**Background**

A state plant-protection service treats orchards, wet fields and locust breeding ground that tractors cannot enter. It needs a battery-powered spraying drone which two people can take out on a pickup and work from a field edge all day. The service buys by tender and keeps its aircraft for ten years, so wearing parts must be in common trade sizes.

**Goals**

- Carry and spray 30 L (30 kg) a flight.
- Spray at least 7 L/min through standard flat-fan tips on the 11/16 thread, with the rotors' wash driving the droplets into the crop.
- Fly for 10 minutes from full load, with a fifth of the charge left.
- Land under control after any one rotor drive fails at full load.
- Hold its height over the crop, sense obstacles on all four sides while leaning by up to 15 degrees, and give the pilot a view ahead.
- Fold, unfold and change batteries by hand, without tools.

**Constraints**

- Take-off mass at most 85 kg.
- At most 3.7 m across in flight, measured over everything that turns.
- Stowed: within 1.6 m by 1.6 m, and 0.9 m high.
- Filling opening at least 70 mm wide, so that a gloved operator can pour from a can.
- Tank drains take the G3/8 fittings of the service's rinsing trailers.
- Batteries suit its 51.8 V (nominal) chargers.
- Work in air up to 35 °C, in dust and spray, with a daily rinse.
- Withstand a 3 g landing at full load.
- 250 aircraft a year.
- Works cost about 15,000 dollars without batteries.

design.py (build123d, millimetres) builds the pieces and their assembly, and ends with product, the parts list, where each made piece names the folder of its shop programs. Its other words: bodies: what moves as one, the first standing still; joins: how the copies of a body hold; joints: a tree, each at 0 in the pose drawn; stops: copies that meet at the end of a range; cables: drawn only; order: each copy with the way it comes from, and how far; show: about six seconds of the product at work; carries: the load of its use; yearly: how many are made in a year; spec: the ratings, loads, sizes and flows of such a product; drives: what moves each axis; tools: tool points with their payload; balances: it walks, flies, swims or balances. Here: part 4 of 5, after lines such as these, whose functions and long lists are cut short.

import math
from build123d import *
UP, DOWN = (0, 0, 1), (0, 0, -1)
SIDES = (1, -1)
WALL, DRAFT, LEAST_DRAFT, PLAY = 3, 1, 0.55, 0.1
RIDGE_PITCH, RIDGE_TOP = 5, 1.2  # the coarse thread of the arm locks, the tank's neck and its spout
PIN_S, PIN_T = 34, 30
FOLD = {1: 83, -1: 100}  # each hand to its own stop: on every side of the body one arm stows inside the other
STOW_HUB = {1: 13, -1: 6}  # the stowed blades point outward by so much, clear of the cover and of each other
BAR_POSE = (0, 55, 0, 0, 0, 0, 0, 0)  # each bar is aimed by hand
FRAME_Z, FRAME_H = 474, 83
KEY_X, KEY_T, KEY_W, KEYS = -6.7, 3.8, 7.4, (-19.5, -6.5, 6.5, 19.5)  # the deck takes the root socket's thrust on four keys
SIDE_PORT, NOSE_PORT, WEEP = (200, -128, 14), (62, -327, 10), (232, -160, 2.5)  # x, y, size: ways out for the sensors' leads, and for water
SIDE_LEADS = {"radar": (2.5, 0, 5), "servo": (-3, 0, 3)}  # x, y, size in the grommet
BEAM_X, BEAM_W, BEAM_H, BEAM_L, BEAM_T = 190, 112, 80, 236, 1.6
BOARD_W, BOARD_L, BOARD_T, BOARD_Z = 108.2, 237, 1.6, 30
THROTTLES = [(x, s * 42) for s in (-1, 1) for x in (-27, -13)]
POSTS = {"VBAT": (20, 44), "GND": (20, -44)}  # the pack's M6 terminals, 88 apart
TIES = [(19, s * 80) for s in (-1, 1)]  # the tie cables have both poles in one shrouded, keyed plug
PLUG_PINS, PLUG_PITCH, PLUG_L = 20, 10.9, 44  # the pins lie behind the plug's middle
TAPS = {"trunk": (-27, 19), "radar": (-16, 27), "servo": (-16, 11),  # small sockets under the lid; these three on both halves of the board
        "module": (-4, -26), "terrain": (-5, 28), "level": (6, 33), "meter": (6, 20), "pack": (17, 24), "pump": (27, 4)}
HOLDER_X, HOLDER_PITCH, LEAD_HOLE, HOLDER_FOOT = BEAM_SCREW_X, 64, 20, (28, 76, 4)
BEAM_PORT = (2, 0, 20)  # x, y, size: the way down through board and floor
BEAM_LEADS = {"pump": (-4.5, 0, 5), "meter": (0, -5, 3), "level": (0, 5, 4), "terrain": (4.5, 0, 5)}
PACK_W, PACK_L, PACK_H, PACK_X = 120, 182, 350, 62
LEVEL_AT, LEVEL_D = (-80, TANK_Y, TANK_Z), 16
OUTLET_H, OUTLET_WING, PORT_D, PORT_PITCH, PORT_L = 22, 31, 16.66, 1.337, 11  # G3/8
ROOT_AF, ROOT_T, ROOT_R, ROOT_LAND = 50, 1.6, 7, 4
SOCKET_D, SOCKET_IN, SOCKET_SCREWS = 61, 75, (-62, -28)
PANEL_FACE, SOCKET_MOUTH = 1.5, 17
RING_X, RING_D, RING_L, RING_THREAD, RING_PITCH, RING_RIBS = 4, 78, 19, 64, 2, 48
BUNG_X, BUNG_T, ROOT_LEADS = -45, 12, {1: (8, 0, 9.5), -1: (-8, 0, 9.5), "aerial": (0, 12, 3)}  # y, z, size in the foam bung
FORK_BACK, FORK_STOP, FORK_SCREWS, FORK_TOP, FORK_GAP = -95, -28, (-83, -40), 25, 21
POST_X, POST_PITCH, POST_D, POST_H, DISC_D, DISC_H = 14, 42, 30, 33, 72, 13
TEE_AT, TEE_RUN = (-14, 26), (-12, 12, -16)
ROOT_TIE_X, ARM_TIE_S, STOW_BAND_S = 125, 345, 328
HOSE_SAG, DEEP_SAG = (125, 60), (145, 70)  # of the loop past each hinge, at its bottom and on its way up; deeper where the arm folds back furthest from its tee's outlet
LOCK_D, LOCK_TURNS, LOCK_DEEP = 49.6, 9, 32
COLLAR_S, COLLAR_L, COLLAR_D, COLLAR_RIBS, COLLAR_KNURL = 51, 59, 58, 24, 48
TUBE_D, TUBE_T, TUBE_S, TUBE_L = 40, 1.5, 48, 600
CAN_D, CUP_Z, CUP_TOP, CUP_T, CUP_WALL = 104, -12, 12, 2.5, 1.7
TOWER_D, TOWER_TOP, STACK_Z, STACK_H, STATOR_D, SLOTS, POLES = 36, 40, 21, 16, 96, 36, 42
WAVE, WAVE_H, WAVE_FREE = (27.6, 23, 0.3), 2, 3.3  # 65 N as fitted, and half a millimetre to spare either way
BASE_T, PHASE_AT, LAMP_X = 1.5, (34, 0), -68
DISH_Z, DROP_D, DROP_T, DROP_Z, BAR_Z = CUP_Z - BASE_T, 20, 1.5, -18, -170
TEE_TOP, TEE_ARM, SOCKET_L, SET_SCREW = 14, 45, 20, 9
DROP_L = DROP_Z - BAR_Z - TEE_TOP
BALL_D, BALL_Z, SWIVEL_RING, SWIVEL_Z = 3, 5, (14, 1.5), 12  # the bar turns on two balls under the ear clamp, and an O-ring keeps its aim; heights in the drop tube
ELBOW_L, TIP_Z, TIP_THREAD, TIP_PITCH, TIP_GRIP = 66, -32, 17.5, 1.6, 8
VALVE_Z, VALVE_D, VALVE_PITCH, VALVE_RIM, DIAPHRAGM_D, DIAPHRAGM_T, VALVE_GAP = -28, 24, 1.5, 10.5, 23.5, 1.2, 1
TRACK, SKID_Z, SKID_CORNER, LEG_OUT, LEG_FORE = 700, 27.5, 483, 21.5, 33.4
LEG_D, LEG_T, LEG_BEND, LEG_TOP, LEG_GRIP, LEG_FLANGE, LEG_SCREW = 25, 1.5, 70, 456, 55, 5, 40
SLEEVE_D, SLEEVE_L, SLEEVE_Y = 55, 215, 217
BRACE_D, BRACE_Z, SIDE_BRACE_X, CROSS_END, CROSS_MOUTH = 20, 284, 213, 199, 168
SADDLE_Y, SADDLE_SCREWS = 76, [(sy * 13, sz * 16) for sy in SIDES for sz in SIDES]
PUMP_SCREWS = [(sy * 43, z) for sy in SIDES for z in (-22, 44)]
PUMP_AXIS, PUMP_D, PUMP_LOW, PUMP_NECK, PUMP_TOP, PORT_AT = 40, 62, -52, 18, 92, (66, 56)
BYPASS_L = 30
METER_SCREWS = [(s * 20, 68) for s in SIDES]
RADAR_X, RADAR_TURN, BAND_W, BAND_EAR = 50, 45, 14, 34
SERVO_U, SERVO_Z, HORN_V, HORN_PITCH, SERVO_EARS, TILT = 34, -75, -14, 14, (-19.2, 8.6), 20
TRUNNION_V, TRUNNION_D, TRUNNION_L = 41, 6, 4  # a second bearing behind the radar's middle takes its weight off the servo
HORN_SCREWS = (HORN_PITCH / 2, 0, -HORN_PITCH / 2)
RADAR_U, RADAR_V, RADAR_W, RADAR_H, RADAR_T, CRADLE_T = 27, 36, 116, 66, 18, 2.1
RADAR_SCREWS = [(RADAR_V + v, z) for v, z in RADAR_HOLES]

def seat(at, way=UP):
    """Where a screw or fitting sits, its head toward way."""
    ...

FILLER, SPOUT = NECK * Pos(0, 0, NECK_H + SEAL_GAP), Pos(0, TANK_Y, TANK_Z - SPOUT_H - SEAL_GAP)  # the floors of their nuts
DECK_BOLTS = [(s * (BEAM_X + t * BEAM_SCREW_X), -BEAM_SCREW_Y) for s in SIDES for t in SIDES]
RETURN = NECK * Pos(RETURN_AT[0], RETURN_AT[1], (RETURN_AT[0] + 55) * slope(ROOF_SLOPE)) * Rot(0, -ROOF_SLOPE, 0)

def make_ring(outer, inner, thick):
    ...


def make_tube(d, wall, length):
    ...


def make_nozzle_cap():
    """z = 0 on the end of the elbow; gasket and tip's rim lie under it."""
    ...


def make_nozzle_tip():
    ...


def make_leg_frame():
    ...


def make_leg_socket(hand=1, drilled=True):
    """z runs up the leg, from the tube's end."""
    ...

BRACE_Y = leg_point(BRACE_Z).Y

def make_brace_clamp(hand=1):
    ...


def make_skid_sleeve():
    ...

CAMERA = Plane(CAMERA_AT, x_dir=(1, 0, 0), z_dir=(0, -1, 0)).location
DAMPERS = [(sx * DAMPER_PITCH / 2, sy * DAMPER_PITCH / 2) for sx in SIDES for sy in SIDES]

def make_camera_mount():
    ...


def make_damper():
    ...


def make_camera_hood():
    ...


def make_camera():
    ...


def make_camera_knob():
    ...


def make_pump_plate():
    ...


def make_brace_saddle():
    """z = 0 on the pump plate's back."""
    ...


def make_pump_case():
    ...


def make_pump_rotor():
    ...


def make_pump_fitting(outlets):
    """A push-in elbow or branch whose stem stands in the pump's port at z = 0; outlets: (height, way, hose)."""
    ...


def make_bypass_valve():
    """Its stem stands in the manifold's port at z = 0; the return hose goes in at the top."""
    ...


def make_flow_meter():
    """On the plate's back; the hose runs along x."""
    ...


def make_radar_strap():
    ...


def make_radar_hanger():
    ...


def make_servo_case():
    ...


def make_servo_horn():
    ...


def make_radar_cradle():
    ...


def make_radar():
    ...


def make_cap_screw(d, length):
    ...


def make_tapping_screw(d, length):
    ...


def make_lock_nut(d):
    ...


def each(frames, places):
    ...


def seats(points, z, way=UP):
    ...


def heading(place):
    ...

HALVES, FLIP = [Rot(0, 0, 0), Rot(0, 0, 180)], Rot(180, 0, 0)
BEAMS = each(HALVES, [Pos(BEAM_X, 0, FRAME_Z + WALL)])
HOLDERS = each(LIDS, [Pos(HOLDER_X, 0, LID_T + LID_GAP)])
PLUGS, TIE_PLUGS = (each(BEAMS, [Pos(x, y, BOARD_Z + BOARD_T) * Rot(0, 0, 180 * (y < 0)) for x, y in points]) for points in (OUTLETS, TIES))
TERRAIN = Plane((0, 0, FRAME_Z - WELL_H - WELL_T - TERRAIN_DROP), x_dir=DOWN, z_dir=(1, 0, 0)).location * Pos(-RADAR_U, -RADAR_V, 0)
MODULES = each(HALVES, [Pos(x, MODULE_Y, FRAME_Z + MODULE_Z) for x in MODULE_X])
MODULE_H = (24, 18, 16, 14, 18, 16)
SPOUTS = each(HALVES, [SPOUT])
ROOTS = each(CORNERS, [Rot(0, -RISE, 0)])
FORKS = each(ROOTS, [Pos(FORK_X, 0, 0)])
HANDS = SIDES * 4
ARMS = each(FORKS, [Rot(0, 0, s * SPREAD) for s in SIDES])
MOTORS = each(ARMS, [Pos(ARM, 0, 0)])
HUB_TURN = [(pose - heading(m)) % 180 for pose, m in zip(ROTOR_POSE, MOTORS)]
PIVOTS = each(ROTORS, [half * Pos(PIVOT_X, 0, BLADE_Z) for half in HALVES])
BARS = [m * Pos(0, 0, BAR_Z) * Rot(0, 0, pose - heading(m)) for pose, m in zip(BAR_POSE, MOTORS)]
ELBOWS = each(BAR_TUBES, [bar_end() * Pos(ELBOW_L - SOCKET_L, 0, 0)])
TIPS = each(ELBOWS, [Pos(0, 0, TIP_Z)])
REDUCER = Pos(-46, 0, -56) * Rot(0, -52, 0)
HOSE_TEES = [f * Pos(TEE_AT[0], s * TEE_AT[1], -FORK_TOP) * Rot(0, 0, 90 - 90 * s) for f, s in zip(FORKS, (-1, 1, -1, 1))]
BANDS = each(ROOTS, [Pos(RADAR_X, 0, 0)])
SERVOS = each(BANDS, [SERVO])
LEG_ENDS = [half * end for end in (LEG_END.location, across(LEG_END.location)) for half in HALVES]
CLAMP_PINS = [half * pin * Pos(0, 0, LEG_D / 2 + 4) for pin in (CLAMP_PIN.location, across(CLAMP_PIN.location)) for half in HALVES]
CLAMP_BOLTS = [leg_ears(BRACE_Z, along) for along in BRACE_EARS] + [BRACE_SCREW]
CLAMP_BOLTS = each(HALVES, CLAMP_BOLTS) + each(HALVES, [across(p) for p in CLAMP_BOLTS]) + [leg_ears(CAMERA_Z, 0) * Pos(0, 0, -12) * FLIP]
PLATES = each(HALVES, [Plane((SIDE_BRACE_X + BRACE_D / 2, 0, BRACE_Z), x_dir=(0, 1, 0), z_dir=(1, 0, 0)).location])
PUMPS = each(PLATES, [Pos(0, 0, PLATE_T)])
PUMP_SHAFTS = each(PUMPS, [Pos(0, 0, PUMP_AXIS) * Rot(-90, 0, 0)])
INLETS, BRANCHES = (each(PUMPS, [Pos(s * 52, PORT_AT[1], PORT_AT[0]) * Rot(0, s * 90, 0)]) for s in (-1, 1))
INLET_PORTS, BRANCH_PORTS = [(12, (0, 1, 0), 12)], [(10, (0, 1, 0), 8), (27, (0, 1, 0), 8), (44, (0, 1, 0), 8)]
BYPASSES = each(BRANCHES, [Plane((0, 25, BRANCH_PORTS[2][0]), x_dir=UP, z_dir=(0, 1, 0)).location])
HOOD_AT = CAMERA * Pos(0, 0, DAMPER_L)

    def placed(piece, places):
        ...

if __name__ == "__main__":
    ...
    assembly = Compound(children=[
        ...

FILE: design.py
        *placed(make_tapping_screw(2.9, 6.5), [p for k, bar in enumerate(BARS) for p in each([bar], [seat((s * (TEE_ARM - SET_SCREW), -14.5, 0), (0, -1, 0)) for s in SIDES])
                                               + [e * seat((SET_SCREW - ELBOW_L, -s * 14.5, 0), (0, -s, 0)) for e, s in zip(ELBOWS[2 * k:], SIDES)]]),  # Bar screw
        *placed(make_ring(17, 9, 2.5), each(TIPS, [Pos(0, 0, -2)])),  # Tip gasket
        *placed(make_nozzle_tip(), TIPS),  # Nozzle tip
        *placed(make_nozzle_cap(), TIPS),  # Nozzle cap
        *placed(make_leg_frame(), HALVES),  # Leg frame
        *placed(make_skid_sleeve(), each(HALVES, [seat((TRACK / 2, s * SLEEVE_Y, SKID_Z), (0, 1, 0)) for s in SIDES])),  # Skid sleeve
        *placed(make_leg_socket(1), LEG_ENDS[:2]),  # Leg socket A
        *placed(make_leg_socket(-1), LEG_ENDS[2:]),  # Leg socket B
        *placed(make_tapping_screw(4.2, 9.5), each(LEG_ENDS, [seat((16.2, 0, -LEG_SCREW), (1, 0, 0))])),  # Leg screw
        *placed(make_brace_clamp(1), HALVES),  # Brace clamp A
        *placed(make_brace_clamp(-1), HALVES),  # Brace clamp B
        *placed(make_tapping_screw(2.9, 9.5), CLAMP_PINS),  # Locating screw
        *placed(make_cap_screw(3, 16), CLAMP_BOLTS),  # Brace screw
        *placed(make_lock_nut(3), each(CLAMP_BOLTS, [Pos(0, 0, -12) * FLIP])),  # Brace nut
        *placed(make_tube(BRACE_D, 1.5, 2 * CROSS_END), each(HALVES, [seat((-CROSS_END, BRACE_Y, BRACE_Z), (1, 0, 0))])),  # Cross brace
        *placed(make_tube(BRACE_D, 1.5, 30 - 2 * BRACE_Y), each(HALVES, [seat((SIDE_BRACE_X, BRACE_Y - 15, BRACE_Z), (0, 1, 0))])),  # Side brace
        *placed(make_pump_plate(), PLATES),  # Pump plate
        *placed(make_brace_saddle(), each(PLATES, [Pos(s * SADDLE_Y, 0, 0) for s in SIDES])),  # Brace saddle
        *placed(make_tapping_screw(2.9, 13), each(PUMPS, [Pos(s * SADDLE_Y + u, v) for s in SIDES for u, v in SADDLE_SCREWS])),  # Saddle screw
        *placed(make_flow_meter(), PLATES),  # Flow meter
        *placed(make_cap_screw(3, 8), each(PUMPS, seats(METER_SCREWS, 0))),  # Meter screw
        *placed(make_pump_case(), PUMPS),  # Pump case
        *placed(make_pump_rotor(), PUMP_SHAFTS),  # Pump rotor
        *placed(make_pump_fitting(INLET_PORTS), INLETS),  # Pump elbow
        *placed(make_pump_fitting(BRANCH_PORTS), BRANCHES),  # Pump branch
        *placed(make_bypass_valve(), BYPASSES),  # Bypass valve
        *placed(make_cap_screw(4, 12), each(PUMPS, seats(PUMP_SCREWS, 3))),  # Pump screw
        *placed(make_lock_nut(4), each(PLATES, seats(PUMP_SCREWS, 0, DOWN))),  # Pump nut
        *placed(make_radar_strap(), BANDS),  # Radar strap
        *placed(make_radar_hanger(), BANDS),  # Radar hanger
        *placed(make_cap_screw(3, 16), each(BANDS, [Pos(0, s * BAND_EAR, 5) for s in SIDES])),  # Band screw
        *placed(make_lock_nut(3), each(BANDS, [Pos(0, s * BAND_EAR, -5) * FLIP for s in SIDES])),  # Band nut
        *placed(make_servo_case(), SERVOS),  # Servo case
        *placed(make_servo_horn(), SERVOS),  # Servo horn
        *placed(make_tapping_screw(2.2, 6.5), each(SERVOS, [seat((u, -0.5, 0), (0, -1, 0)) for u in SERVO_EARS] + [seat((0, HORN_V - 3, z), (0, -1, 0)) for z in HORN_SCREWS])),  # Servo screw
        *placed(make_radar_cradle(), SERVOS),  # Radar cradle
        *placed(make_ring(TRUNNION_D, 3.2, TRUNNION_L), each(SERVOS, [seat((0, TRUNNION_V, 0), (0, 1, 0))])),  # Trunnion
        *placed(make_tapping_screw(2.9, 9.5), each(SERVOS, [seat((0, TRUNNION_V + TRUNNION_L, 0), (0, 1, 0))])),  # Trunnion screw
        *placed(make_radar(), SERVOS),  # Radar
        *placed(make_cap_screw(3, 8), each(SERVOS, [seat((RADAR_U - CRADLE_T, v, z), (-1, 0, 0)) for v, z in RADAR_SCREWS])),  # Radar screw
        *placed(make_camera_mount(), HALVES[:1]),  # Camera mount
        *placed(make_damper(), each([CAMERA], seats(DAMPERS, 0))),  # Damper
        *placed(make_camera_hood(), [HOOD_AT]),  # Camera hood
        *placed(make_camera(), [HOOD_AT * Pos(0, 0, 9.5)]),  # Camera
        *placed(make_cap_screw(3, 8), [HOOD_AT * seat((-24, 0, 20), (-1, 0, 0))]),  # Camera screw
        *placed(make_camera_knob(), [HOOD_AT * seat((24, 0, 20), (1, 0, 0))]),  # Camera knob
    ])


# ---------------------------------------------------------------- product

def made(name, material, finish, **more):
    return {name: {"folder": name.lower().replace(" ", "_"), "material": material, "finish": finish, **more}}


def bought(name, sold_as, finish=None, grams=None, material=None, **more):
    facts = {"finish": finish, "grams": grams, "material": material}
    return {name: {"bought": sold_as, **{key: value for key, value in facts.items() if value}, **more}}


def thread(male, d, pitch, start, end):
    return {"male": male, "d": d, "pitch": pitch, "from": list(start), "to": list(end)}


def point(place, *at):
    return [round(v, 3) for v in (place * Pos(*at)).position] if at else [round(v, 3) for v in place.position]


def way(place, vector):
    return [round(v, 6) for v in ((place * Pos(vector)).position - place.position).normalized()]


def nth(name, k, per=1):
    """The copies of a piece in the k-th set of per."""
    return [f"{name}-{k * per + n + 1}" for n in range(per)]


def one(name, k):
    return f"{name}-{k + 1}"


def blade(k, n):
    return one("Blade CCW" if HANDS[k] > 0 else "Blade CW", k // 2 * 2 + n)


def lamp(k):
    return one("Red lamp", k) if k < 2 else one("White lamp", k - 2) if k < 6 else one("Green lamp", k - 6)


NYLON, DIECAST, ALLOY, BLACK = "PA6-GF30", "aluminium A380", "aluminium 6061-T6", "#1d1e21 plastic"
ANODISED, MOTOR_BLACK, BLACK_PAINT, CARBON = "#17181a anodised", "#2c2e33 paint", "#1d1e21 paint", "#2a2b2e plastic"
PUMP, SERVO_UNIT, NOZZLE = "diaphragm pump with brushless motor, driver and check valves, 14S 60 W, 5 L/min, 4.8 bar", "sealed coreless micro servo 5 V, 20 g, IP67, steel gears, ball bearings, 0.45 N m, with horn", "flat fan nozzle 110-015 with cap and gasket, 11/16 thread"
MOTOR = "frameless brushless outrunner motor 9616, 100 KV, 14S, 85 A peak"
TAPE, SEALANT = "closed-cell EPDM foam tape 3 x 1.5, self-adhesive", "polyurethane adhesive sealant, black"
RADAR_THREADS = [thread(False, 3, 0.5, (RADAR_U, v, z), (RADAR_U + 7, v, z)) for v, z in RADAR_SCREWS]
STANDARD = {  # screws that go into metal threads get thread locker
    "ISO4762 M3x8": ("Meter screw", "Radar screw", "Terrain screw", "Camera screw", "Cover screw", "Tee screw", "Aerial screw", "Base screw"), "ISO4762 M3x12": ("Flange screw",),
    "ISO4762 M3x16": ("Brace screw", "Band screw"), "ISO4762 M4x8": ("Lid screw",),
    "ISO4762 M4x10": ("Root screw",), "ISO4762 M4x12": ("Pump screw", "Holder screw"), "ISO4762 M4x14": ("Clamp screw",), "ISO4762 M4x16": ("Hub screw",), "ISO4762 M5x10": ("Beam screw",),
    "ISO4762 M5x12": ("Well screw", "Foot screw"), "ISO4762 M5x50": ("Corner bolt",), "ISO4762 M5x60": ("Hinge bolt",), "ISO10511 M3": ("Brace nut", "Band nut"), "ISO10511 M4": ("Pump nut",),
    "ISO7040 M5": ("Hinge nut",), "TAPPING 2.2x6.5": ("Servo screw",), "TAPPING 2.9x6.5": ("Bar screw",), "TAPPING 2.9x9.5": ("Module screw", "Trunnion screw", "Locating screw"),
    "TAPPING 2.9x13": ("Saddle screw",), "TAPPING 4.2x9.5": ("Leg screw",), "TAPPING 4.2x16": ("Deck screw",)}

pieces = {
    **made("Frame", NYLON, BLACK), **made("Deck", NYLON, BLACK), **made("Side beam", "aluminium 6063-T6", ANODISED), **made("Battery well", NYLON, BLACK),
    **made("Power board", "FR4", "black"), **made("Socket holder", "ASA", BLACK), **made("Nose cover", "ASA", "#f1f1f5 plastic"),
    **made("Beam lid", "aluminium 5052-H32", ANODISED), **made("Lid gasket", "rubber EPDM", "black rubber"), **made("Holder gasket", "rubber EPDM", "black rubber"), **made("Tank latch", ALLOY, ANODISED),
    **made("Root wedge", "PA12", BLACK), **made("Root bung", "foam", "#22241f rubber"),
    **made("Tank", "HDPE", "#e4e9ee plastic"), **made("Filler cap", "PP", BLACK), **made("Cap gasket", "rubber EPDM", "black rubber"),
    **made("Outlet", "PP", BLACK, threads=[thread(False, PORT_D, PORT_PITCH, (0, 0, -PORT_L), (0, 0, 0))]), **made("Tank foot", "PP", BLACK),
    **made("Root socket", NYLON, BLACK, threads=[thread(True, RING_THREAD, RING_PITCH, (RING_X, 0, 0), (SOCKET_MOUTH, 0, 0))]),

    **made("Ring nut", NYLON, BLACK, threads=[thread(False, RING_THREAD, RING_PITCH, (0, 0, 0), (0, 0, RING_L - WALL))]), **made("Root tube", ALLOY, ANODISED),
    **made("Fork", DIECAST, BLACK_PAINT), **made("Knuckle", DIECAST, BLACK_PAINT), **made("Collar", NYLON, BLACK), **made("Disc post", "PA12", BLACK), **made("Fork plug", "PA12", BLACK),
    **made("Motor mount", DIECAST, MOTOR_BLACK), **made("Clamp cap", DIECAST, MOTOR_BLACK), **made("Bell cap", DIECAST, MOTOR_BLACK), **made("Hub", DIECAST, MOTOR_BLACK),
    **made("Motor shaft", "stainless steel 303", "stainless steel"), **made("Base plate", DIECAST, MOTOR_BLACK), **made("Hub plate", ALLOY, ANODISED),
    **made("Blade CCW", NYLON, CARBON), **made("Blade CW", NYLON, CARBON),
    **made("Blade bush", ALLOY, "aluminium"),
    **made("Drop flange", NYLON, BLACK), **made("Drop tube", ALLOY, ANODISED), **made("Bar tube", ALLOY, ANODISED),
    **made("Nozzle tee", NYLON, BLACK, threads=[thread(True, VALVE_D, VALVE_PITCH, (0, 0, VALVE_Z), (0, 0, -17))]),
    **made("Valve cap", NYLON, BLACK, threads=[thread(False, VALVE_D, VALVE_PITCH, (0, 0, 1), (0, 0, VALVE_RIM))]),
    **made("Elbow", NYLON, BLACK, threads=[thread(True, TIP_THREAD, TIP_PITCH, (0, 0, TIP_Z), (0, 0, -20))]),
    **made("Diaphragm", "rubber FKM", "black rubber"), **made("Valve plunger", "PP", BLACK), **made("Valve spring", "stainless steel 304", "stainless steel"),
    **made("Leg frame", ALLOY, ANODISED), **made("Skid sleeve", "foam", "#22241f rubber"), **made("Leg socket A", NYLON, BLACK), **made("Leg socket B", NYLON, BLACK),
    **made("Brace clamp A", "ASA", BLACK), **made("Brace clamp B", "ASA", BLACK), **made("Brace saddle", NYLON, BLACK),
    **made("Pump plate", "phenolic laminate", CARBON),
    **made("Radar strap", "ASA", BLACK), **made("Radar hanger", "ASA", BLACK), **made("Radar cradle", "ASA", BLACK), **made("Camera mount", "PA12", BLACK), **made("Camera hood", "PA12", BLACK),
    **bought("Battery", "smart lithium battery pack 14S 51.8 V 30 Ah 300 A, 360 A for seconds, cased, with protection board, fuse, thermistor and current sensor on CAN", "#f3f0ea plastic", 9000, "lithium cells in ABS V0"),
    **bought("Battery socket", "anti-spark connector pair with 10 mm contacts and four signal pins, 180 A, 350 A for seconds", "#e8922a plastic", 60, "PA66, gilt brass"),
    **bought("Motor plug", "XT90 connector pair, 90 A", "#e8b820 plastic", 15, "PA66, gilt brass"), **bought("Tie plug", "XT90 connector pair, 90 A, black", BLACK, 15, "PA66, gilt brass"),
    **bought("Flight controller", "flight controller 5 V 3 W with two supply inputs, three inertial sensors and barometer", "#e0701c plastic", 70, "circuit board in aluminium"),
    **bought("Power module", "power module, 20 to 100 V in, 12 V 5 A and 5 V 8 A out, fused", BLACK, 55, "circuit board in aluminium"),
    **bought("Bus hub", "CAN and supply hub 12 V and 5 V, with two inputs behind diodes", BLACK, 35, "circuit board in ABS"),
    **bought("Positioning receiver", "dual-aerial RTK positioning receiver 5 V 1 W", "#39414f paint", 50, "circuit board in aluminium"),
    **bought("Radio", "control and video radio 12 V 4 W, with camera input", "#39414f paint", 55, "circuit board in aluminium"),
    **bought("Disc aerial", "GNSS disc aerial 72 mm with compass, 5 V", BLACK, 49, "ASA"), **bought("Whip aerial", "whip aerial 900 MHz on a flange", BLACK, 25, "TPE"),
    **bought("Radar", "24 GHz radar sensor 12 V 2 W, IP67", "#33373d plastic", 110, "PC", threads=RADAR_THREADS),
    **bought("Terrain radar", "24 GHz radar altimeter 12 V 2 W, 0.5 to 30 m, IP67", "#33373d plastic", 110, "PC", threads=RADAR_THREADS),
    **bought("Level switch", "float level switch with reed contact 5 V and sealing bush, for a 16 mm hole", BLACK, 12, "PP, rubber EPDM"),
    **bought("Servo case", SERVO_UNIT, "#1554c0 plastic", 18.5, "PC"), **bought("Servo horn", SERVO_UNIT, BLACK, 1.5, "acetal"),
    **bought("Camera", "pilot camera 12 V 2 W, IP67", BLACK, 45, "ABS", threads=[thread(False, 3, 0.5, (s * 21.5, 0, 10.5), (s * 15.5, 0, 10.5)) for s in SIDES]),
    **bought("Camera knob", "wing screw M3 x 8", BLACK, 3, "PA6, stainless steel", threads=[thread(True, 3, 0.5, (0, 0, 0), (0, 0, -8))]),
    **bought("Damper", "silicone damping ball 12 x 12", "#1fc4c4 rubber", 1.5, "silicone"),
    **bought("Stator", MOTOR, "copper", 400, "silicon steel, copper"), **bought("Magnet ring", MOTOR, MOTOR_BLACK, 170, "steel, neodymium magnets"),
    **bought("Speed controller", "potted field-oriented speed controller 14S, 80 A, 120 A peak, with lamp output", BLACK, 80, "circuit board, potted"),
    **bought("Bearing outer", "BEARING 6001"), **bought("Bearing inner", "BEARING 6001"),
    **bought("Circlip", "shaft circlip DIN 471 12 x 1, groove 11.5 x 1.1", "stainless steel", 0.5, "stainless spring steel", flexible=True),
    **bought("Shim", "shim ring 12 x 16 x 0.3", "stainless steel", 0.2, "stainless steel"), **bought("Pivot bolt", "ISO4762 M6x30", "zinc steel", material="alloy steel 10.9, zinc flake"),
    **bought("Pivot sleeve", "spacer sleeve 6.1 x 12 x 19.5, hard anodised with ptfe", ANODISED, 4.6, "aluminium 7075-T6"), **bought("Bearing spacer", "spacer sleeve 12.1 x 16 x 14", "aluminium", 3.3, ALLOY),
    **bought("Blade washer", "steel-backed ptfe thrust washer 12.2 x 25 x 1", "#d8d8d8 plastic", 2.6, "stainless steel, PTFE"),
    **bought("Pivot spring", "stainless disc spring 25 x 12.2 x 0.7, 1.6 free, 540 N at 1.0", "stainless steel", 2, "stainless spring steel"),
    **bought("Hinge spring", "disc spring 15 x 5.2 x 0.7, 555 N", "stainless steel", 0.9, "stainless spring steel"),
    **bought("Hinge washer", "large washer ISO 7093, 5.3 x 15 x 1.2", "stainless steel", 1.5, "stainless steel A2"),
    **bought("Beam bush", "headed compression limiter M5, 9 x 4, knurled", "aluminium", 0.8, ALLOY), **bought("Well bush", "headed compression limiter M5, 9 x 6, knurled", "aluminium", 1, ALLOY),
    **bought("Corner limiter", "headed compression limiter M5, 8 x 41.5, head 16", "aluminium", 3.7, ALLOY), **bought("Trunnion", "spacer sleeve 3.2 x 6 x 4", "stainless steel", 0.6, "stainless steel A2"),
    **bought("Hinge shim", "acetal thrust washer 5.3 x 14 x 1", BLACK, 0.2, "acetal"), **bought("Stow band", "rubber band 5 x 1.2, 230 round, ozone-proof", "black rubber", 1.6, "rubber EPDM"),
    **bought("Wave spring", f"bearing preload wave spring 27.6 x 23 x 0.3, {WAVE_FREE} free, 65 N at {WAVE_H}", "stainless steel", 0.5, "stainless spring steel", flexible=True),
    **bought("Swivel ball", "BALL 3", "stainless steel", material="stainless steel 316"), **bought("Swivel ring", "ORING 14x1.5", "black rubber", material="rubber NBR"),
    **bought("Key shim", "filled epoxy resin, liquid shim", "#55585e plastic", 0.1, "epoxy resin"), **bought("Holder potting", "polyurethane potting compound", "black rubber", 12, "polyurethane rubber"),
    **bought("Deck seal", TAPE, "black rubber", 1, "foam"), **bought("Bay seal", TAPE, "black rubber", 0.5, "foam"),
    **bought("Beam seal", SEALANT, "black rubber", 3, "polyurethane rubber"), **bought("Root seal", SEALANT, "black rubber", 5, "polyurethane rubber"),
    **bought("Pack strap", "webbing strap 25 x 1200 with cam buckle, 1.5 kN", "#1d1e21 rubber", 55, "polyester fabric"),
    **bought("Latch knob", "star knob 25, M5x10 stud, DIN 6336", BLACK, 7, "PA6, stainless steel", threads=[thread(True, 5, 0.8, (0, 0, 0), (0, 0, -10))]), **bought("Latch insert", "INSERT M5x8"),
    **{name: {"bought": "sealed LED navigation lamp 12 V 1 W", "finish": colour + " plastic", "grams": 8, "material": "PC"} for name, colour in (("Red lamp", "#f0403c"), ("White lamp", "#e6e2ff"), ("Green lamp", "#40e080"))},
    **bought("Arm tube", "carbon fibre tube 40 x 37 x 600, notched and drilled", CARBON, 169, "carbon fibre"), **bought("Cross brace", "carbon fibre tube 20 x 17 x 398", CARBON, 54, "carbon fibre"),
    **bought("Side brace", "carbon fibre tube 20 x 17 x 658", CARBON, 89, "carbon fibre"), **bought("Collar ring", "ORING 40x2.5", "black rubber", material="rubber NBR"),
    **bought("Arm tie", "cable tie 4.8 x 200 with hose loop, black", BLACK, 1.5, "PA66"), **bought("Root tie", "cable tie 4.8 x 250 with hose loop, black", BLACK, 1.7, "PA66"),
    **bought("Pump case", PUMP, ANODISED, 310, "aluminium, copper, PP, rubber FKM"), **bought("Pump rotor", PUMP, "steel", 90, "stainless steel, magnets"),
    **bought("Flow meter", "turbine flow meter 5 V, 0.5 to 10 L/min, 12 mm push-in", "#55585e plastic", 35, "acetal", threads=[thread(False, 3, 0.5, (u, v, 0), (u, v, -8)) for u, v in METER_SCREWS]),
    **bought("Pump elbow", "push-in stem elbow 12 mm", BLACK, 12, "PBT"), **bought("Pump branch", "push-in stem manifold 12 to 3 x 8 mm", BLACK, 24, "PBT"),
    **bought("Bypass valve", "push-in relief valve 8 mm with stem, shut below 3.5 bar, with a knob to bleed the pump", BLACK, 14, "PBT"),
    **bought("Hose cartridge", "barbed push-in cartridge with O-ring, 6 mm hose, 10 mm seat", "nickel", 3, "brass"),
    **bought("Hose tee", "push-in tee 8 mm with eye", BLACK, 10, "PBT"), **bought("Hose reducer", "push-in reducer 8 to 6 mm", BLACK, 5, "PBT"),
    **bought("Outlet fitting", "push-in fitting G3/8 with O-ring, 12 mm hose", "nickel", 45, "brass", threads=[thread(True, PORT_D, PORT_PITCH, (0, 0, 0), (0, 0, -8))]),
    **bought("Return fitting", "push-in fitting 8 mm with barbed stem", "nickel", 11, "brass"), **bought("Return bush", "tank grommet for an 8 mm stem, 12 mm hole", "black rubber", 1, "rubber EPDM"),
    **bought("Strainer", "tank strainer 50 mesh with gasket rim", "#5078b8 plastic", 6, "rubber EPDM, stainless mesh"),
    **bought("Foot insert", "closed-end well nut M5", "black rubber", 3, "rubber EPDM, brass", threads=[thread(False, 5, 0.8, (0, 0, 2), (0, 0, 10))]),
    **bought("Press nut", "flanged press-in nut M5, shank 9 x 5, flange 16", "brass", 4.2, "brass", threads=[thread(False, 5, 0.8, (0, 0, -1.5), (0, 0, LEG_FLANGE))]),
    **bought("Relief valve", "tank breather and pressure relief valve, 26 mm umbrella with 4 mm duckbill, opens at 0.03 bar", "black rubber", 2, "rubber FKM"),
    **bought("Cover nut", "flanged press-in nut M3", "brass", 0.5, "brass", threads=[thread(False, 3, 0.5, (0, 0, -1.5), (0, 0, WALL - 0.3))]),
    **bought("Large grommet", "slit sealing grommet for two leads, 14 mm hole, 3 mm wall", "black rubber", 1.2, "rubber EPDM"),
    **bought("Small grommet", "slit sealing grommet for one lead, 10 mm hole, 3 mm wall", "black rubber", 0.7, "rubber EPDM"), **bought("Blind grommet", "blind grommet for a 10 mm hole, 3 mm wall", "black rubber", 0.8, "rubber EPDM"),
    **bought("Beam grommet", "slit sealing grommet for four leads, 20 mm hole, 1.6 mm wall", "black rubber", 1.8, "rubber EPDM"),
    **bought("Three-lead grommet", "slit sealing grommet for three leads, 20 mm hole, 1.6 mm wall", "black rubber", 1.9, "rubber EPDM"),
    **bought("Ear clamp", "single-ear hose clamp 22 mm", "brass", 5, "zinc-plated steel"),
    **bought("Nozzle cap", NOZZLE, "#1560b8 plastic", 9, "acetal", threads=[thread(False, TIP_THREAD, TIP_PITCH, (0, 0, 0), (0, 0, TIP_GRIP))]),
    **bought("Nozzle tip", NOZZLE, "#18b070 plastic", 2, "acetal"), **bought("Tip gasket", NOZZLE, "black rubber", 0.4, "rubber EPDM"),
    **{name: {"bought": size, "finish": "stainless steel", "material": "stainless steel A2"} for size, names in STANDARD.items() for name in names}}

bodies, joins, joints, stops, drives = {"frame": ["Frame-1"]}, [], [], [], []
ARM_SET = {"Knuckle": 1, "Arm tube": 1, "Collar ring": 1, "Arm tie": 1, "Stow band": 1, "Motor mount": 1, "Clamp cap": 1, "Clamp screw": 4, "Bearing outer": 2, "Wave spring": 1, "Stator": 1, "Speed controller": 1,
           "Base plate": 1, "Base screw": 4, "Drop flange": 1, "Flange screw": 4, "Drop tube": 1, "Ear clamp": 1, "Swivel ball": 2, "Hose reducer": 1}
BAR_SET = {"Nozzle tee": 1, "Swivel ring": 1, "Hose cartridge": 1, "Diaphragm": 1, "Valve plunger": 1, "Valve spring": 1, "Valve cap": 1, "Bar tube": 2, "Elbow": 2, "Bar screw": 4, "Tip gasket": 2, "Nozzle tip": 2, "Nozzle cap": 2}
ROTOR_SET = {"Bell cap": 1, "Magnet ring": 1, "Motor shaft": 1, "Shim": 1, "Circlip": 1, "Bearing inner": 2, "Bearing spacer": 1, "Hub": 1, "Hub screw": 4, "Hub plate": 1, "Blade washer": 4, "Pivot spring": 2,
             "Pivot sleeve": 2, "Pivot bolt": 2}
UNLOCKED = 360 * LOCK_TURNS


def stowed(k):
    """Collar run back, hub across the arm, both blades laid along it, and the nozzle bar turned in line."""
    aim = (heading(MOTORS[k]) - BAR_POSE[k] + 90) % 180 - 90
    return {f"lock {k + 1}": UNLOCKED, f"rotor {k + 1}": round(90 - HUB_TURN[k] + HANDS[k] * STOW_HUB[HANDS[k]], 2), f"blade {k + 1}a": 90, f"blade {k + 1}b": -90, f"aim {k + 1}": round(aim)}


for k, (arm, motor, hand) in enumerate(zip(ARMS, MOTORS, HANDS)):
    n, facing, mine = k + 1, (k + 3 * hand) % 8, lambda name: one(name, k)
    bodies[f"arm {n}"] = [c for name, per in ARM_SET.items() for c in nth(name, k, per)] + [lamp(k)]
    bodies[f"bar {n}"] = [c for name, per in BAR_SET.items() for c in nth(name, k, per)]
    bodies[f"collar {n}"] = [mine("Collar")]
    bodies[f"bell {n}"] = [c for name, per in ROTOR_SET.items() for c in nth(name, k, per)]
    joins += [[mine(a), mine(b), how] for a, b, how in (
        ("Knuckle", "Arm tube", "glue"), ("Arm tie", "Arm tube", "tie"), ("Motor mount", "Arm tube", "clamp"), ("Stator", "Motor mount", "glue"), ("Speed controller", "Base plate", "glue"),
        ("Magnet ring", "Bell cap", "glue"), ("Motor shaft", "Bell cap", "press"), ("Drop tube", "Drop flange", "glue"), ("Ear clamp", "Drop tube", "crimp"), ("Stow band", "Arm tube", "tie"),
        ("Hose cartridge", "Nozzle tee", "press"))]  # the reducer hangs between its two hoses
    joins += [[lamp(k), mine("Clamp cap"), "glue"], [one("Bearing outer", 2 * k), mine("Motor mount"), "glue"]] + [[c, mine("Motor shaft"), "press"] for c in nth("Bearing inner", k, 2)]
    joins += [[tube, other, "glue"] for tube, elbow in zip(nth("Bar tube", k, 2), nth("Elbow", k, 2)) for other in (elbow, mine("Nozzle tee"))]
    joints += [
        {"name": f"fold {n}", "type": "hinge", "on": "frame", "moves": f"arm {n}", "at": point(arm, PIN_S, hand * PIN_T, 0), "axis": way(arm, (0, 0, hand)), "range": [0, FOLD[hand]],
         "after": {**stowed(facing), **stowed(k), **({f"fold {facing + 1}": FOLD[-hand]} if hand > 0 else {})}, "holds_by": [mine("Collar"), one("Fork", k // 2)]},
        {"name": f"aim {n}", "type": "hinge", "on": f"arm {n}", "moves": f"bar {n}", "at": point(BARS[k], 0, 0, TEE_TOP + BALL_Z), "axis": way(motor, UP), "holds_by": [mine("Swivel ring"), mine("Drop tube")]},
        {"name": f"lock {n}", "type": "screw", "on": f"arm {n}", "moves": f"collar {n}", "at": point(arm, COLLAR_S, 0, 0), "axis": way(arm, (1, 0, 0)), "pitch": RIDGE_PITCH, "range": [0, UNLOCKED],
         "comes_out": True, "holds_by": [mine("Collar ring"), mine("Collar")]},
        {"name": f"rotor {n}", "type": "hinge", "on": f"arm {n}", "moves": f"bell {n}", "at": point(motor, 0, 0, STACK_Z), "axis": way(motor, UP)}]
    stops += [{"joint": f"fold {n}", "at": at, "between": [mine(name), one("Fork", k // 2)]} for at, name in ((0, "Arm tube"), (FOLD[hand], "Knuckle"))]
    drives += [{"joint": f"rotor {n}", "by": [mine("Stator"), mine("Magnet ring")], "rated": 4, "peak": 8, "speed": 4400 * 6}]  # 0.095 N m/A at 42 and 84 A: 100 N at 3100 rpm, 200 N at 4400
    for j, letter in enumerate("ab"):
        bush = one("Blade bush", 2 * k + j)
        bodies[f"blade {n}{letter}"] = [blade(k, j), bush]
        joins += [[blade(k, j), bush, "overmould"]]
        joints += [{"name": f"blade {n}{letter}", "type": "hinge", "on": f"bell {n}", "moves": f"blade {n}{letter}", "at": point(PIVOTS[2 * k + j]), "axis": way(motor, UP), "range": [-90, 90],
                    "holds_by": [one("Blade washer", 4 * k + 2 * j + 1), bush]}]
        stops += [{"joint": f"blade {n}{letter}", "at": at, "between": [blade(k, j), mine("Hub")]} for at in (-90, 90)]

for k, servo in enumerate(SERVOS):
    bodies[f"radar {k + 1}"] = [one(name, k) for name in ("Servo horn", "Radar cradle", "Radar")] + nth("Servo screw", k, 5)[2:] + nth("Radar screw", k, 4)
    joints += [{"name": f"tilt {k + 1}", "type": "hinge", "on": "frame", "moves": f"radar {k + 1}", "at": point(servo, 0, -5, 0), "axis": way(servo, (0, 1, 0)), "range": [-TILT, TILT]}]
    drives += [{"joint": f"tilt {k + 1}", "by": [one("Servo case", k), one("Servo horn", k)], "rated": 0.15, "peak": 0.45, "speed": 500}]  # the radar asks 0.04 N m for each g
    joins += [[one(name, k), one("Root tube", k), how] for name, how in (("Root tie", "tie"), ("Root bung", "press"))]
    joins += [[one("Root seal", k), one("Frame", (k + 1) // 2 % 2), "glue"], [one("Beam seal", k), one("Frame", k // 2), "glue"]]
    joins += [[one("Fork", k), one("Root tube", k), "glue"]] + [[c, one("Deck", (k + 1) // 2 % 2), "glue"] for c in nth("Key shim", k, len(KEYS))]

for k, shaft in enumerate(PUMP_SHAFTS):
    mine = lambda name: one(name, k)
    bodies[f"pump {k + 1}"] = [mine("Pump rotor")]
    joints += [{"name": f"pump {k + 1}", "type": "hinge", "on": "frame", "moves": f"pump {k + 1}", "at": point(shaft), "axis": way(shaft, UP)}]
    for name, copies, floor, side, seal in (("cap", ["Filler cap", "Relief valve", "Cap gasket"], FILLER, UP, ("Cap gasket", "Tank")), ("drain", ["Outlet", "Outlet fitting"], SPOUT, DOWN, ("Strainer", "Outlet"))):
        bodies[f"{name} {k + 1}"] = [mine(c) for c in copies]
        joints += [{"name": f"{name} {k + 1}", "type": "screw", "on": "frame", "moves": f"{name} {k + 1}", "at": point(HALVES[k] * floor), "axis": way(HALVES[k] * floor, side), "pitch": RIDGE_PITCH,
                    "range": [0, 4 * 360], "comes_out": True, "holds_by": [mine(c) for c in seal]}]
    drives += [{"joint": f"pump {k + 1}", "by": [mine("Pump case"), mine("Pump rotor")], "rated": 0.14, "peak": 0.3, "speed": 3500 * 6}]
    joins += [[mine(a), mine(b), how] for a, b, how in (
        ("Tank", "Deck", "rests"), ("Return bush", "Tank", "snap"), ("Return fitting", "Return bush", "snap"), ("Strainer", "Tank", "press"), ("Holder potting", "Socket holder", "glue"),
        ("Relief valve", "Filler cap", "snap"), ("Battery socket", "Socket holder", "glue"), ("Disc aerial", "Disc post", "glue"),
        ("Cap gasket", "Filler cap", "snap"), ("Level switch", "Tank", "snap"), ("Latch insert", "Deck", "press"), ("Deck seal", "Frame", "glue"), ("Bay seal", "Frame", "glue"), ("Pack strap", "Battery", "tie"),
        ("Brace clamp A", "Leg frame", "clamp"), ("Brace clamp B", "Leg frame", "clamp"), ("Brace clamp A", "Side brace", "glue"),
        ("Brace clamp B", "Side brace", "glue"), ("Brace clamp A", "Cross brace", "glue"), ("Pump plate", "Side brace", "clamp"))]
    joins += [[mine(a), mine(b), "press"] for a, b in (("Pump elbow", "Pump case"), ("Pump branch", "Pump case"), ("Bypass valve", "Pump branch"))]  # stems in push-in collets
    joins += [[mine("Brace clamp B"), one("Cross brace", 1 - k), "glue"], [mine("Battery"), "Battery well-1", "rests"], [mine("Pack strap"), "Battery well-1", "tie"]]  # packs and tanks lift out once strap and latch are open
    joins += [[c, mine("Deck" if j < len(DECK_BOLTS) else "Frame"), "press"] for j, c in enumerate(nth("Beam bush", k, 8))]
    joins += [[c, mine(other), how] for name, per, other, how in (("Foot insert", 4, "Tank", "snap"), ("Motor plug", 4, "Power board", "solder"), ("Tie plug", 2, "Power board", "solder"), ("Skid sleeve", 2, "Leg frame", "press"),
                                                                  ("Brace saddle", 2, "Side brace", "clamp"), ("Large grommet", 2, "Frame", "snap"),
                                                                  ("Well bush", 4, "Frame", "press"), ("Cover nut", 4, "Frame", "press")) for c in nth(name, k, per)]

BEAM_GROMMETS, NOSE_GROMMETS = ["Beam grommet-1", "Three-lead grommet-1"], ["Small grommet-1", "Blind grommet-1"]
joins += [[c, one(wall, k), "snap"] for copies, wall in ((BEAM_GROMMETS, "Side beam"), (NOSE_GROMMETS, "Frame")) for k, c in enumerate(copies)]
LEG_SOCKETS = ["Leg socket A-1", "Leg socket B-1", "Leg socket A-2", "Leg socket B-2"]  # in the order of the roots
joins += [[c, socket, "press"] for k, socket in enumerate(LEG_SOCKETS) for c in nth("Press nut", k, 4)]
joins += [["Camera mount-1", "Leg frame-1", "clamp"]] + [[c, other, "snap"] for c in nth("Damper", 0, 4) for other in ("Camera mount-1", "Camera hood-1")]


# Supply and signals
#   51.8 V, 220 A in loaded hover, 672 A for seconds: each pack -> its socket -> two 6 AWG wires with lugs -> M6 terminals on the power board in its side beam;
#     a board bears 200 A steady, and ten seconds of full thrust (336 A a side) warm its copper by 20 K. The flight controller holds the packs to what they report that they may give;
#     two tie cables of 8 AWG with XT90 plugs, fore and aft, join the two boards: 55 A each in hover if a pack drops out.
#     Each pack measures its own current, charge and temperature, and reports by the socket's signal pins and a four-core lead to the board's CAN bus.
#     Eight speed controllers, 27 A in hover and 84 A at full thrust: XT90 plug and throttle socket on the board -> sleeved lead (two 12 AWG cores and the throttle pair) through root, fork and arm.
#       The lead lies in waves in the arm tube, which gives the 46 mm that folding takes.
#       Each drives its stator by three phase wires, and its lamp from a 12 V output. The motors have no brake or encoder.
#     Two pump drivers, 1.2 A and 2.6 A at most: each behind its own 5 A blade fuse -> three-pin VH socket -> three-core lead through board and floor.
#     Two power modules, 2 A at most, one for each board: each behind its own 5 A blade fuse -> four-pin VH socket, by which it gives that board its 12 V and 5 V.
#       They take 100 V: the bus stands at 58.8 V when charged, and the board's surge diode stands off 60 V and clamps at 97.
#   12 V on each board: two radars (CAN, 0.2 A each), and on the right one the terrain radar (0.2 A). 5 V on each board: two tilt servos (1.3 A each at a stall), a flow meter and a tank's level switch.
#   Four trunk cables (throttles, CAN, servos, pump, flow, level, 12 V, 5 V): the flight controller (5 V, 0.6 A) and the hub each have one from each board, and run on either alone.
#     Hub -> positioning receiver (5 V, CAN), with its two disc aerials. Hub -> radio (12 V, 0.6 A), with its two whips. Radio <-> flight controller (serial). Camera -> radio (video and 12 V).
#   No two kinds of lead share a kind of socket. The small sockets, fuses and pack terminals lie under the beams' lids; motor plugs and ties at the beams' ends, under the decks.
#   There is no stop button: the radio disarms the drives, and pulling both sockets isolates the packs.
# Liquid: strainer -> outlet -> 12 mm hose -> flow meter -> pump -> manifold -> 8 mm hose along two roots -> tee -> reducer -> 6 mm hose -> cartridge -> anti-drip valve -> two tips.
#   The manifold's third port leads back to the tank's shoulder through the bypass valve, which is shut while spraying.
#   Sixteen 015 tips pass 0.5 L/min each at 2.2 bar, 8 L/min in all.
SLEEVED, CLEAR_HOSE, RED_WIRE = "black rubber", "#eef0f0 plastic", "#c0281e rubber"


def along(body, place, *stations):
    """Stations of a cable in a frame: (x, y, z), or (x, y, z, direction)."""
    return [(body, Vector(point(place, *s[:3])), way(place, s[3]) if len(s) > 3 else None) for s in stations]


def cable(d, finish, *runs):
    stations = [s for run in runs for s in run]
    through = []
    for k, (body, at, direction) in enumerate(stations):
        before, after = stations[max(k - 1, 0)][1], stations[min(k + 1, len(stations) - 1)][1]
        tangent = sum((step.normalized() for step in (at - before, after - at) if step.length), Vector())
        through.append([body, list(at), direction or [round(v, 4) for v in tangent.normalized()]])
    return {"d": d, "finish": finish, "through": through}


def fixed(place, *stations):
    return along("frame", place, *stations)


def backward(run):
    return [(body, at, direction and [-v for v in direction]) for body, at, direction in run[::-1]]


def corner(k, *stations):
    """Stations given at the right front corner, brought to the k-th root's."""
    s = SIDES[k % 2]
    return fixed(HALVES[k // 2], *[(p[0], s * p[1], p[2], *[(v[0], s * v[1], v[2]) for v in p[3:]]) for p in stations])


def port(m, x, toward):
    """Out of a socket on a module, and over to one side."""
    return fixed(MODULES[m], (x, 6.5, MODULE_H[m] - 3, UP), (x + 18 * toward, -3, MODULE_H[m] + 18, (toward, 0, 0)))


def to_board(k, socket, z):
    """From the cross member round into the k-th mouth of the beams, and down to a socket."""
    x, y = BEAM_X + socket[0], -abs(socket[1])
    return corner(k, (118, -128, z, (1, 0, 0)), (x - 22, -128, z), (x, -102, z + 2), (x, y - 20, BOARD_TOP + 22, (0, 1, 0)), (x, y, BOARD_TOP, DOWN))


def to_tie(k, pole, z):
    """The same, for one wire of a tie and its plug."""
    x, y = BEAM_X + TIES[0][0] + pole * PLUG_PITCH / 2, TIES[0][1] - PLUG_L / 2
    return corner(k, (118, -128, z, (1, 0, 0)), (x - 34, -131, z - 2, (1, 0, -0.2)), (x - 3, y - 18, BOARD_TOP + 12), (x, y, BOARD_TOP + 5.2, (0, 1, 0)))


def near_board(k, socket, z):
    """The same, from the module next to the beam."""
    return corner(k, (138, -125, z)) + to_board(k, socket, z)[1:]


def past_board(k, x, z):
    """From the module next to a beam into it, and along over the board."""
    return corner(k, (138, -123.5, 526, (1, 0, 0)), (x + 4, -104, z - 6), (x, -60, z, (0, 1, 0)))


def up_beam(k, lead):
    """From under the k-th beam through its grommet and its board, and over to a socket."""
    at, tap, top = Vector(BEAM_PORT[:2]) + Vector(BEAM_LEADS[lead][:2]), Vector(TAPS[lead]), BOARD_Z + BOARD_T
    middle = (at + tap) / 2
    return fixed(BEAMS[k], (at.X, at.Y, -12, UP), (at.X, at.Y, top + 8, UP), (middle.X, middle.Y, top + 24), (tap.X, tap.Y, top + 8, DOWN), (tap.X, tap.Y, top, DOWN))


def up_floor(k, lead):
    """From under the frame through the k-th grommet, into the beam and down to a socket."""
    x, y, (tap_x, tap_y) = SIDE_PORT[0] + SIDE_LEADS[lead][0], SIDE_PORT[1], TAPS[lead]
    return corner(k, (x, y, FRAME_Z - 12, UP), (x, y, BOARD_TOP - 4, UP), (x - 6, y + 26, BOARD_TOP + 18), (BEAM_X + tap_x + 3, -tap_y - 20, BOARD_TOP + 24), (BEAM_X + tap_x, -tap_y, BOARD_TOP, DOWN))


def from_fork(k, side):
    """From an aerial on a fork's top or bottom plate, through the bung and down the root to the frame."""
    z, back = ROOT_LEADS["aerial"][1], (-1, 0, 0)
    return (fixed(FORKS[k], (POST_X, 0, side * (FORK_TOP + POST_H * (side > 0)), (0, 0, -side)), (POST_X, 0, side * 21, (0, 0, -side)), (POST_X - 26, 0, z, back))
            + fixed(ROOTS[k], (-SOCKET_IN - 4, 0, z, back)))


X, BOARD_TOP, LUG_Z, STILL = (1, 0, 0), FRAME_Z + WALL + BOARD_Z + BOARD_T, 6, HALVES[0]
TEE_RUNS, cables = each(HOSE_TEES, [Pos(TEE_RUN)]), []
for k, (arm, motor, hand) in enumerate(zip(ARMS, MOTORS, HANDS)):
    root, body = k // 2, f"arm {k + 1}"
    nth_plug, tee, lane = 2 * root + (hand * SIDES[root % 2] > 0), SIDES[1 - root % 2], ROOT_LEADS[hand][0]
    plug, throttle = PLUGS[nth_plug], (*THROTTLES[nth_plug % 4], BOARD_Z + BOARD_T, DOWN)
    outlet = fixed(TEE_RUNS[root], (25 * tee, 0, 0, (tee, 0, 0))) if hand == tee else fixed(TEE_RUNS[root], (0, -25, 0, (0, -1, 0))) + fixed(FORKS[root], (-2, 45 * hand, -40))
    sag = DEEP_SAG if hand == tee == -1 else HOSE_SAG
    cables += [
        cable(9.5, SLEEVED, fixed(plug, (0, PLUG_L / 2, 5.2, (0, 1, 0)), (0, PLUG_L / 2 + 12, 5.8)), fixed(ROOTS[root], (-SOCKET_IN - 4, lane, 0, X)), fixed(FORKS[root], (-14, lane, 0, X)),
              along(body, arm, (TUBE_S + 14, 0, 0, X), *[(105 + 60 * n, 0, 12.5 * SIDES[n % 2], X) for n in range(9)]), along(body, motor, (-70, 0, 0, X), (-19, 0, -0.5, X))),
        cable(2, SLEEVED, fixed(plug, (0, PLUG_L / 2 - 2, 10.4, UP), (0, PLUG_L / 2 - 9, 17, (0, -1, 0)), (0, -16, 17, (0, -1, 0))), fixed(BEAMS[k // 4], throttle)),
        cable(6, RED_WIRE, along(body, motor, (*PHASE_AT, CUP_Z + 9, UP), (*PHASE_AT, STACK_Z, UP))),
        cable(1.6, SLEEVED, along(body, motor, (-19, 9, -7, (-1, 0, 0)), (-46, 11, -7, (-1, 0, 0)), (-52.4, 11, -14, DOWN), (-52.2, 11, -22, DOWN), (-57, 11, -28, (-1, 0, 0)))),
        cable(8, CLEAR_HOSE, outlet, along(body, arm, (165, 14 * hand, -sag[0], X), (270, 4 * hand, -sag[1]), (ARM_TIE_S, 0, -TUBE_D / 2 - 6.5, X), (540, 0, -28, X)), along(body, motor, (-88, 0, -38)), along(body, motor * REDUCER, (0, 0, 19, DOWN), (0, 0, 0, DOWN))),
        cable(6, CLEAR_HOSE, along(body, motor * REDUCER, (0, 0, 0, DOWN), (0, 0, -19, DOWN)), along(body, motor, (-19, 0, -86), (-8.5, 0, -107)), along(f"bar {k + 1}", motor, (0, 0, BAR_Z + TEE_TOP + 18, DOWN)))]

for k, servo in enumerate(SERVOS):
    tee = SIDES[1 - k % 2]
    branch = fixed(BRANCHES[k // 2], (0, 25, BRANCH_PORTS[k % 2][0], (0, 1, 0)))
    rise = corner(k, (285, 22, 412), (255, -100, 415)) if k % 2 == 0 else corner(k, (272, -96, 420), (252, -140, 428))
    cables += [
        cable(8, CLEAR_HOSE, branch, rise, corner(k, (230, -195, 420), (220, -262, 452), (240, -293, 492)), fixed(ROOTS[k], (ROOT_TIE_X, tee * (ROOT_AF / 2 + 6.5), 0, X), (205, tee * 41, -28)),
              fixed(TEE_RUNS[k], (-25 * tee, 0, 0, (tee, 0, 0)))),
        cable(5, SLEEVED, along(f"radar {k + 1}", servo, (RADAR_U + 9, RADAR_V + RADAR_W / 2 + 2, 0, (0, 1, 0))), fixed(servo, (12, 128, -10)), corner(k, (222, -140, 436) if k % 2 == 0 else (128, -296, 444)),
              corner(k, (144, -272, 440), (147, -165, 432)) if k % 2 else [], up_floor(k, "radar")),
        cable(3, SLEEVED, fixed(servo, (-5, 17.9, 0, (0, 1, 0)), (-7, 28, -11), (-14, 44, -22)), corner(k, (212, -165, 442) if k % 2 == 0 else (152, -235, 428)), corner(k, (152, -160, 436)) if k % 2 else [], up_floor(k, "servo"))]

for k, half in enumerate(HALVES):
    meter_y, first = METER_SCREWS[0][1] + 8, 3 * k
    cables += [
        cable(12, CLEAR_HOSE, fixed(SPOUTS[k], (0, 0, -34, DOWN)), fixed(half, (-30, -195, 95), (-112, -140, 55), (-185, -105, 125), (-182, -108, 240), (-186, -100, 325)), fixed(PLATES[1 - k], (30, meter_y, -20, (-1, 0, 0)))),
        cable(12, CLEAR_HOSE, fixed(PLATES[k], (-30, meter_y, -20, (-1, 0, 0)), (-84, meter_y + 30, -8), (-84, meter_y + 66, 40)), fixed(INLETS[k], (0, 25, INLET_PORTS[0][0], (0, -1, 0)))),
        cable(8, CLEAR_HOSE, fixed(half * RETURN, (0, 0, 18, UP)), fixed(half, (-198, -228, 768), (-228, -200, 705), (-250, -160, 625), (-284, -112, 540)), fixed(BYPASSES[1 - k], (0, 0, BYPASS_L, DOWN))),
        cable(5, SLEEVED, fixed(PUMPS[k], (0, PUMP_TOP, 22, (0, 1, 0))), fixed(half, (222, 0, 416)), up_beam(k, "pump")),
        cable(3, SLEEVED, fixed(PLATES[k], (0, meter_y + 8, -10, (0, 1, 0))), fixed(half, (200, -8, 410)), up_beam(k, "meter")),
        cable(4, SLEEVED, fixed(half * Pos(LEVEL_AT), (0, 0, -18, DOWN)), fixed(half, (-118, -208, 180), (-162, -172, 215), (-166, -125, 330), (-180, -40, 432)), up_beam(1 - k, "level")),
        cable(5, RED_WIRE, port(first + 1, 10, 1), near_board(2 * k, TAPS["module"], 524)),
        *[cable(5, SLEEVED, port(first, 20 * s, s), fixed(half, (64 * s, -129, 530)), to_board(mouth, TAPS["trunk"], 530)) for s, mouth in zip(SIDES, (2 * k, 3 - 2 * k))],
        cable(4, SLEEVED, port(first, -10, -1), backward(port(first + 2, 20, 1)))]
    pack_side, board = PACK_X + PACK_W / 2 - BEAM_X - HOLDER_X, BOARD_Z + BOARD_T
    for s, finish, post in zip(SIDES, (RED_WIRE, SLEEVED), POSTS.values()):  # each lead lies in a loop in the beam, long enough for the lid to be laid aside
        loop = (37, 23 * s, 51), (2, 85 * s, 66, (0, s, 0)), (27, 110 * s, 56), (49, 78 * s, 42, (0, -s, 0))
        cables += [cable(8, finish, fixed(HOLDERS[k], (pack_side, 10 * s, 36, X), (-33, 10 * s, 36, X))),
                   cable(8, finish, fixed(HOLDERS[k], (0, 4.3 * s, 26, DOWN), (0, 4.3 * s, -6, DOWN)), fixed(BEAMS[k], *loop, (*post, board + LUG_Z, (-1, 0, 0))))]
    cables += [cable(3, SLEEVED, fixed(HOLDERS[k], (pack_side, 0, 36, X), (-33, 0, 36, X))),
               cable(3, SLEEVED, fixed(HOLDERS[k], (-6, 0, 26, DOWN), (-6, 0, -6, DOWN)),
                     fixed(BEAMS[k], (22, -5, 65, (-1, 0, 0)), (-2, -5, 66), (-12, 13, 67), (2, 26, 66), (*TAPS["pack"], 48, DOWN), (*TAPS["pack"], board, DOWN)))]

cables += [
    *[cable(6, finish, backward(to_tie(a, pole, z)), to_tie(3 - a, -pole, z)) for a in (0, 1) for finish, pole, z in zip((SLEEVED, RED_WIRE), (1 - 2 * a, 2 * a - 1), (545.5, 537.5))],
    cable(5, SLEEVED, fixed(TERRAIN, (RADAR_U + 9, RADAR_V + RADAR_W / 2 + 2, 0, (0, 1, 0))), fixed(STILL, (40, 98, 374), (146, 84, 388), (190, 22, 428)), up_beam(0, "terrain")),
    cable(4, SLEEVED, port(3, 10, 1), fixed(HALVES[1], (70, -122, 519)), past_board(2, 146, 543), backward(past_board(3, 146, 543)), backward(port(2, -20, -1))),
    cable(3, SLEEVED, from_fork(0, 1), corner(0, (146, -100, 543, (0, 1, 0))), backward(past_board(1, 146, 543)), backward(port(5, -20, -1))),
    cable(3, SLEEVED, from_fork(2, 1), corner(2, (116, -132, 520, (-1, 0, 0)), (-24, -132, 520, (-1, 0, 0))), backward(port(5, 10, 1))),
    cable(3, SLEEVED, from_fork(1, -1), corner(1, (151, -100, 546, (0, 1, 0))), backward(past_board(0, 151, 546)), fixed(STILL, (100, -132, 520, (-1, 0, 0)), (-24, -132, 520, (-1, 0, 0))), backward(port(2, 10, 1))),
    cable(3, SLEEVED, from_fork(3, -1), backward(port(2, -10, -1))),
    cable(5, SLEEVED, fixed(HOOD_AT, (0, -19, 20, (0, -1, 0)), (-22, -44, 20)), fixed(STILL, (140, -318, 378), (*NOSE_PORT[:2], FRAME_Z - 12, UP), (*NOSE_PORT[:2], 505, UP),
          (88, -306, 540), (128, -293, 542), (144.5, -255, 543), (146, -228, 544), (143, -190, 546), (135, -150, 544), (100, -121, 541), (0, -121, 543)), backward(port(2, 0, 1)))]


def put(copies, place=STILL, side=UP, travel=40):
    return {"put": [copies] if isinstance(copies, str) else list(copies), "from": way(place, side), "travel": travel}


def group(name, first, *steps):
    return {"group": name, "steps": [{"put": [first] if isinstance(first, str) else first}, *steps]}


def tied(copy, how="tied"):
    return {"put": [copy], "in_place": how}


def drive_steps(k):
    """Stator and bearings go in the mount; the shaft is pressed through inner rings and spacer, backed from below; the controller closes it."""
    n, motor, mine = k + 1, MOTORS[k], lambda name: one(name, k)
    bearings = list(zip(nth("Bearing outer", k, 2), nth("Bearing inner", k, 2)))
    return [group(f"bell {n}", mine("Bell cap"), put(mine("Motor shaft"), motor, UP, 55), put(mine("Magnet ring"), motor, DOWN, 45)),
            group(f"base {n}", mine("Base plate"), put(mine("Speed controller"), motor)),
            group(f"drive {n}", mine("Motor mount"), put(bearings[0], motor, DOWN), put(mine("Bearing spacer"), motor), put(mine("Wave spring"), motor), put(bearings[1], motor), put(mine("Stator"), motor),
                  put(f"@bell {n}", motor, UP, 45), put(mine("Shim"), motor, DOWN, 25), put(mine("Circlip"), motor, DOWN, 25),
                  put(f"@base {n}", motor, DOWN), put(nth("Base screw", k, 4), motor, DOWN, 20), put(mine("Drop flange"), motor, DOWN), put(nth("Flange screw", k, 4), motor, DOWN, 20))]


def bar_steps(k):
    bar, mine, screws = BARS[k], lambda name: one(name, k), nth("Bar screw", k, 4)
    steps = [put(mine(name), bar, UP, 16) for name in ("Hose cartridge", "Swivel ring")] + [put(mine(name), bar, DOWN) for name in ("Diaphragm", "Valve plunger", "Valve spring", "Valve cap")]
    for j, s in enumerate(SIDES):
        end, elbow = 2 * k + j, ELBOWS[2 * k + j]
        steps += [put(one("Bar tube", end), bar, (s, 0, 0), 30), put(one("Elbow", end), elbow, X, 30), put(screws[2 + j], elbow, (0, -s, 0), 12)]
        steps += [put([one(name, end) for name in ("Nozzle cap", "Nozzle tip", "Tip gasket")], elbow, DOWN, 20)]
    return [group(f"bar {k + 1}", mine("Nozzle tee"), *steps, put(screws[:2], bar, (0, -1, 0), 12)),
            group(f"drop {k + 1}", f"@bar {k + 1}", put(mine("Drop tube"), bar, UP, 25), *[put(c, MOTORS[k], (s, 0, 0), 8) for c, s in zip(nth("Swivel ball", k, 2), SIDES)], put(mine("Ear clamp"), bar, UP, DROP_L + 5))]


def arm_steps(k):
    n, arm, motor, mine = k + 1, ARMS[k], MOTORS[k], lambda name: one(name, k)
    return [group(f"tube {n}", mine("Arm tube"), put(mine("Knuckle"), arm, (-1, 0, 0), 60)), put(f"@tube {n}", arm, X, 70),
            put(nth("Hinge shim", k, 2), arm, (0, HANDS[k], 0), 20), put(mine("Hinge bolt"), arm, UP, 70),
            *[put(c, arm, DOWN, 14) for c in (mine("Hinge washer"), *nth("Hinge spring", k, 2), mine("Hinge nut"))],
            put(mine("Collar ring"), arm, X, TUBE_L), {"put": [mine("Collar")], "path": [[v * far for v in way(arm, X)] for far in (RIDGE_PITCH * LOCK_TURNS, TUBE_L - 30)], "lead": RIDGE_PITCH, "at": point(arm)}, tied(mine("Arm tie")),
            tied(mine("Stow band")), *drive_steps(k), put(f"@drive {n}", motor, UP, 60), put(mine("Clamp cap"), motor, DOWN), put(nth("Clamp screw", k, 4), motor, UP, 20), put(lamp(k), motor, DOWN, 12),
            *bar_steps(k), put(f"@drop {n}", motor, DOWN, 25), put(mine("Hose reducer"), motor, DOWN, 20)]


def propeller_steps(k):
    motor, washers = MOTORS[k], nth("Blade washer", k, 4)
    blades = [group(f"blade {2 * k + j + 1}", one("Blade bush", 2 * k + j), put(blade(k, j), motor, UP, 20)) for j in range(2)]  # moulded over its bush
    return blades + [put(copies, motor, UP, 35) for copies in (one("Hub", k), nth("Hub screw", k, 4), nth("Pivot sleeve", k, 2), washers[0::2], *["@" + b["group"] for b in blades], washers[1::2],
                                                               nth("Pivot spring", k, 2), one("Hub plate", k), nth("Pivot bolt", k, 2))]


def fork_steps(k):
    root, screws, pair = ROOTS[k], nth("Root screw", k, 8), k // 2
    steps = [put(one("Root bung", k), root, X, 20), put(one("Fork", k), root, X, 75), put(screws[2:4], root, UP, 15), put(screws[4::2], root, (0, 1, 0), 15), put(screws[5::2], root, (0, -1, 0), 15),
             put(one("Fork plug" if k % 2 else "Disc post", pair), root, UP, 10), put(nth("Aerial screw", k, 2), root, UP, 15)]
    if k % 2:
        steps += [put(one("Whip aerial", pair), root, DOWN, 10), put(nth("Aerial screw", 4 + pair, 2), root, DOWN, 15)]
    else:
        steps += [put(one("Disc aerial", pair), root, UP, 10)]
    return steps + [tied(one("Root tie", k))]


def radar_steps(k):
    n, servo, root, mine, screws = k + 1, SERVOS[k], ROOTS[k], lambda name: one(name, k), nth("Servo screw", k, 5)
    side = (0, -1, 0)
    return [group(f"dish {n}", mine("Radar cradle"), put(mine("Radar"), servo, X, 20), put(nth("Radar screw", k, 4), servo, (-1, 0, 0), 12)),
            group(f"radar {n}", mine("Radar hanger"), put([mine("Servo case"), mine("Servo horn")], servo, side, 30), put(screws[:2], servo, side, 20), put(f"@dish {n}", servo, X, 50), put(screws[2:], servo, side, 12),
                  *[put(mine(name), servo, (0, 1, 0), 12) for name in ("Trunnion", "Trunnion screw")]),
            put(f"@radar {n}", root, DOWN, 30), put(mine("Radar strap"), root, UP, 30), put(nth("Band screw", k, 2), root, UP, 20),
            *[{"put": [nut], "path": [[8 * v for v in way(root, DOWN)], [30 * v for v in way(root, (0, s, 0))]]} for nut, s in zip(nth("Band nut", k, 2), SIDES)]]


def bolted(j):
    return [put(one("Brace screw", j), CLAMP_BOLTS[j], UP, 18), put(one("Brace nut", j), CLAMP_BOLTS[j], DOWN, 8)]


def leg_steps(k):
    """Sleeves, clamps and sockets go on over the ends of the bent tube."""
    mine, steps, groups = lambda name: one(name, k), [], []
    steps += [{"put": [c], "along": mine("Leg frame")} for c in nth("Skid sleeve", k, 2)]
    for j, letter in enumerate("AB"):
        end, name = LEG_ENDS[2 * j + k], f"socket {letter}{k + 1}"
        groups += [group(name, mine(f"Leg socket {letter}"), {"put": nth("Press nut", 2 * k + j, 4), "path": [[0, 0, -6], [110 * v for v in way(end, DOWN)]]})]
        steps += [put(mine(f"Brace clamp {letter}"), end, UP, 260), put(one("Locating screw", 2 * j + k), CLAMP_PINS[2 * j + k], UP, 12)] + [put("Camera mount-1", end, UP, 120)] * (j + k == 0)
        steps += [put("@" + name, end, UP, LEG_GRIP + 10), put(one("Leg screw", 2 * j + k), end, X, 12)]
    return groups + [group(f"leg {k + 1}", mine("Leg frame"), *steps, put(mine("Side brace"), STILL, (0, 1, 0), 670))]
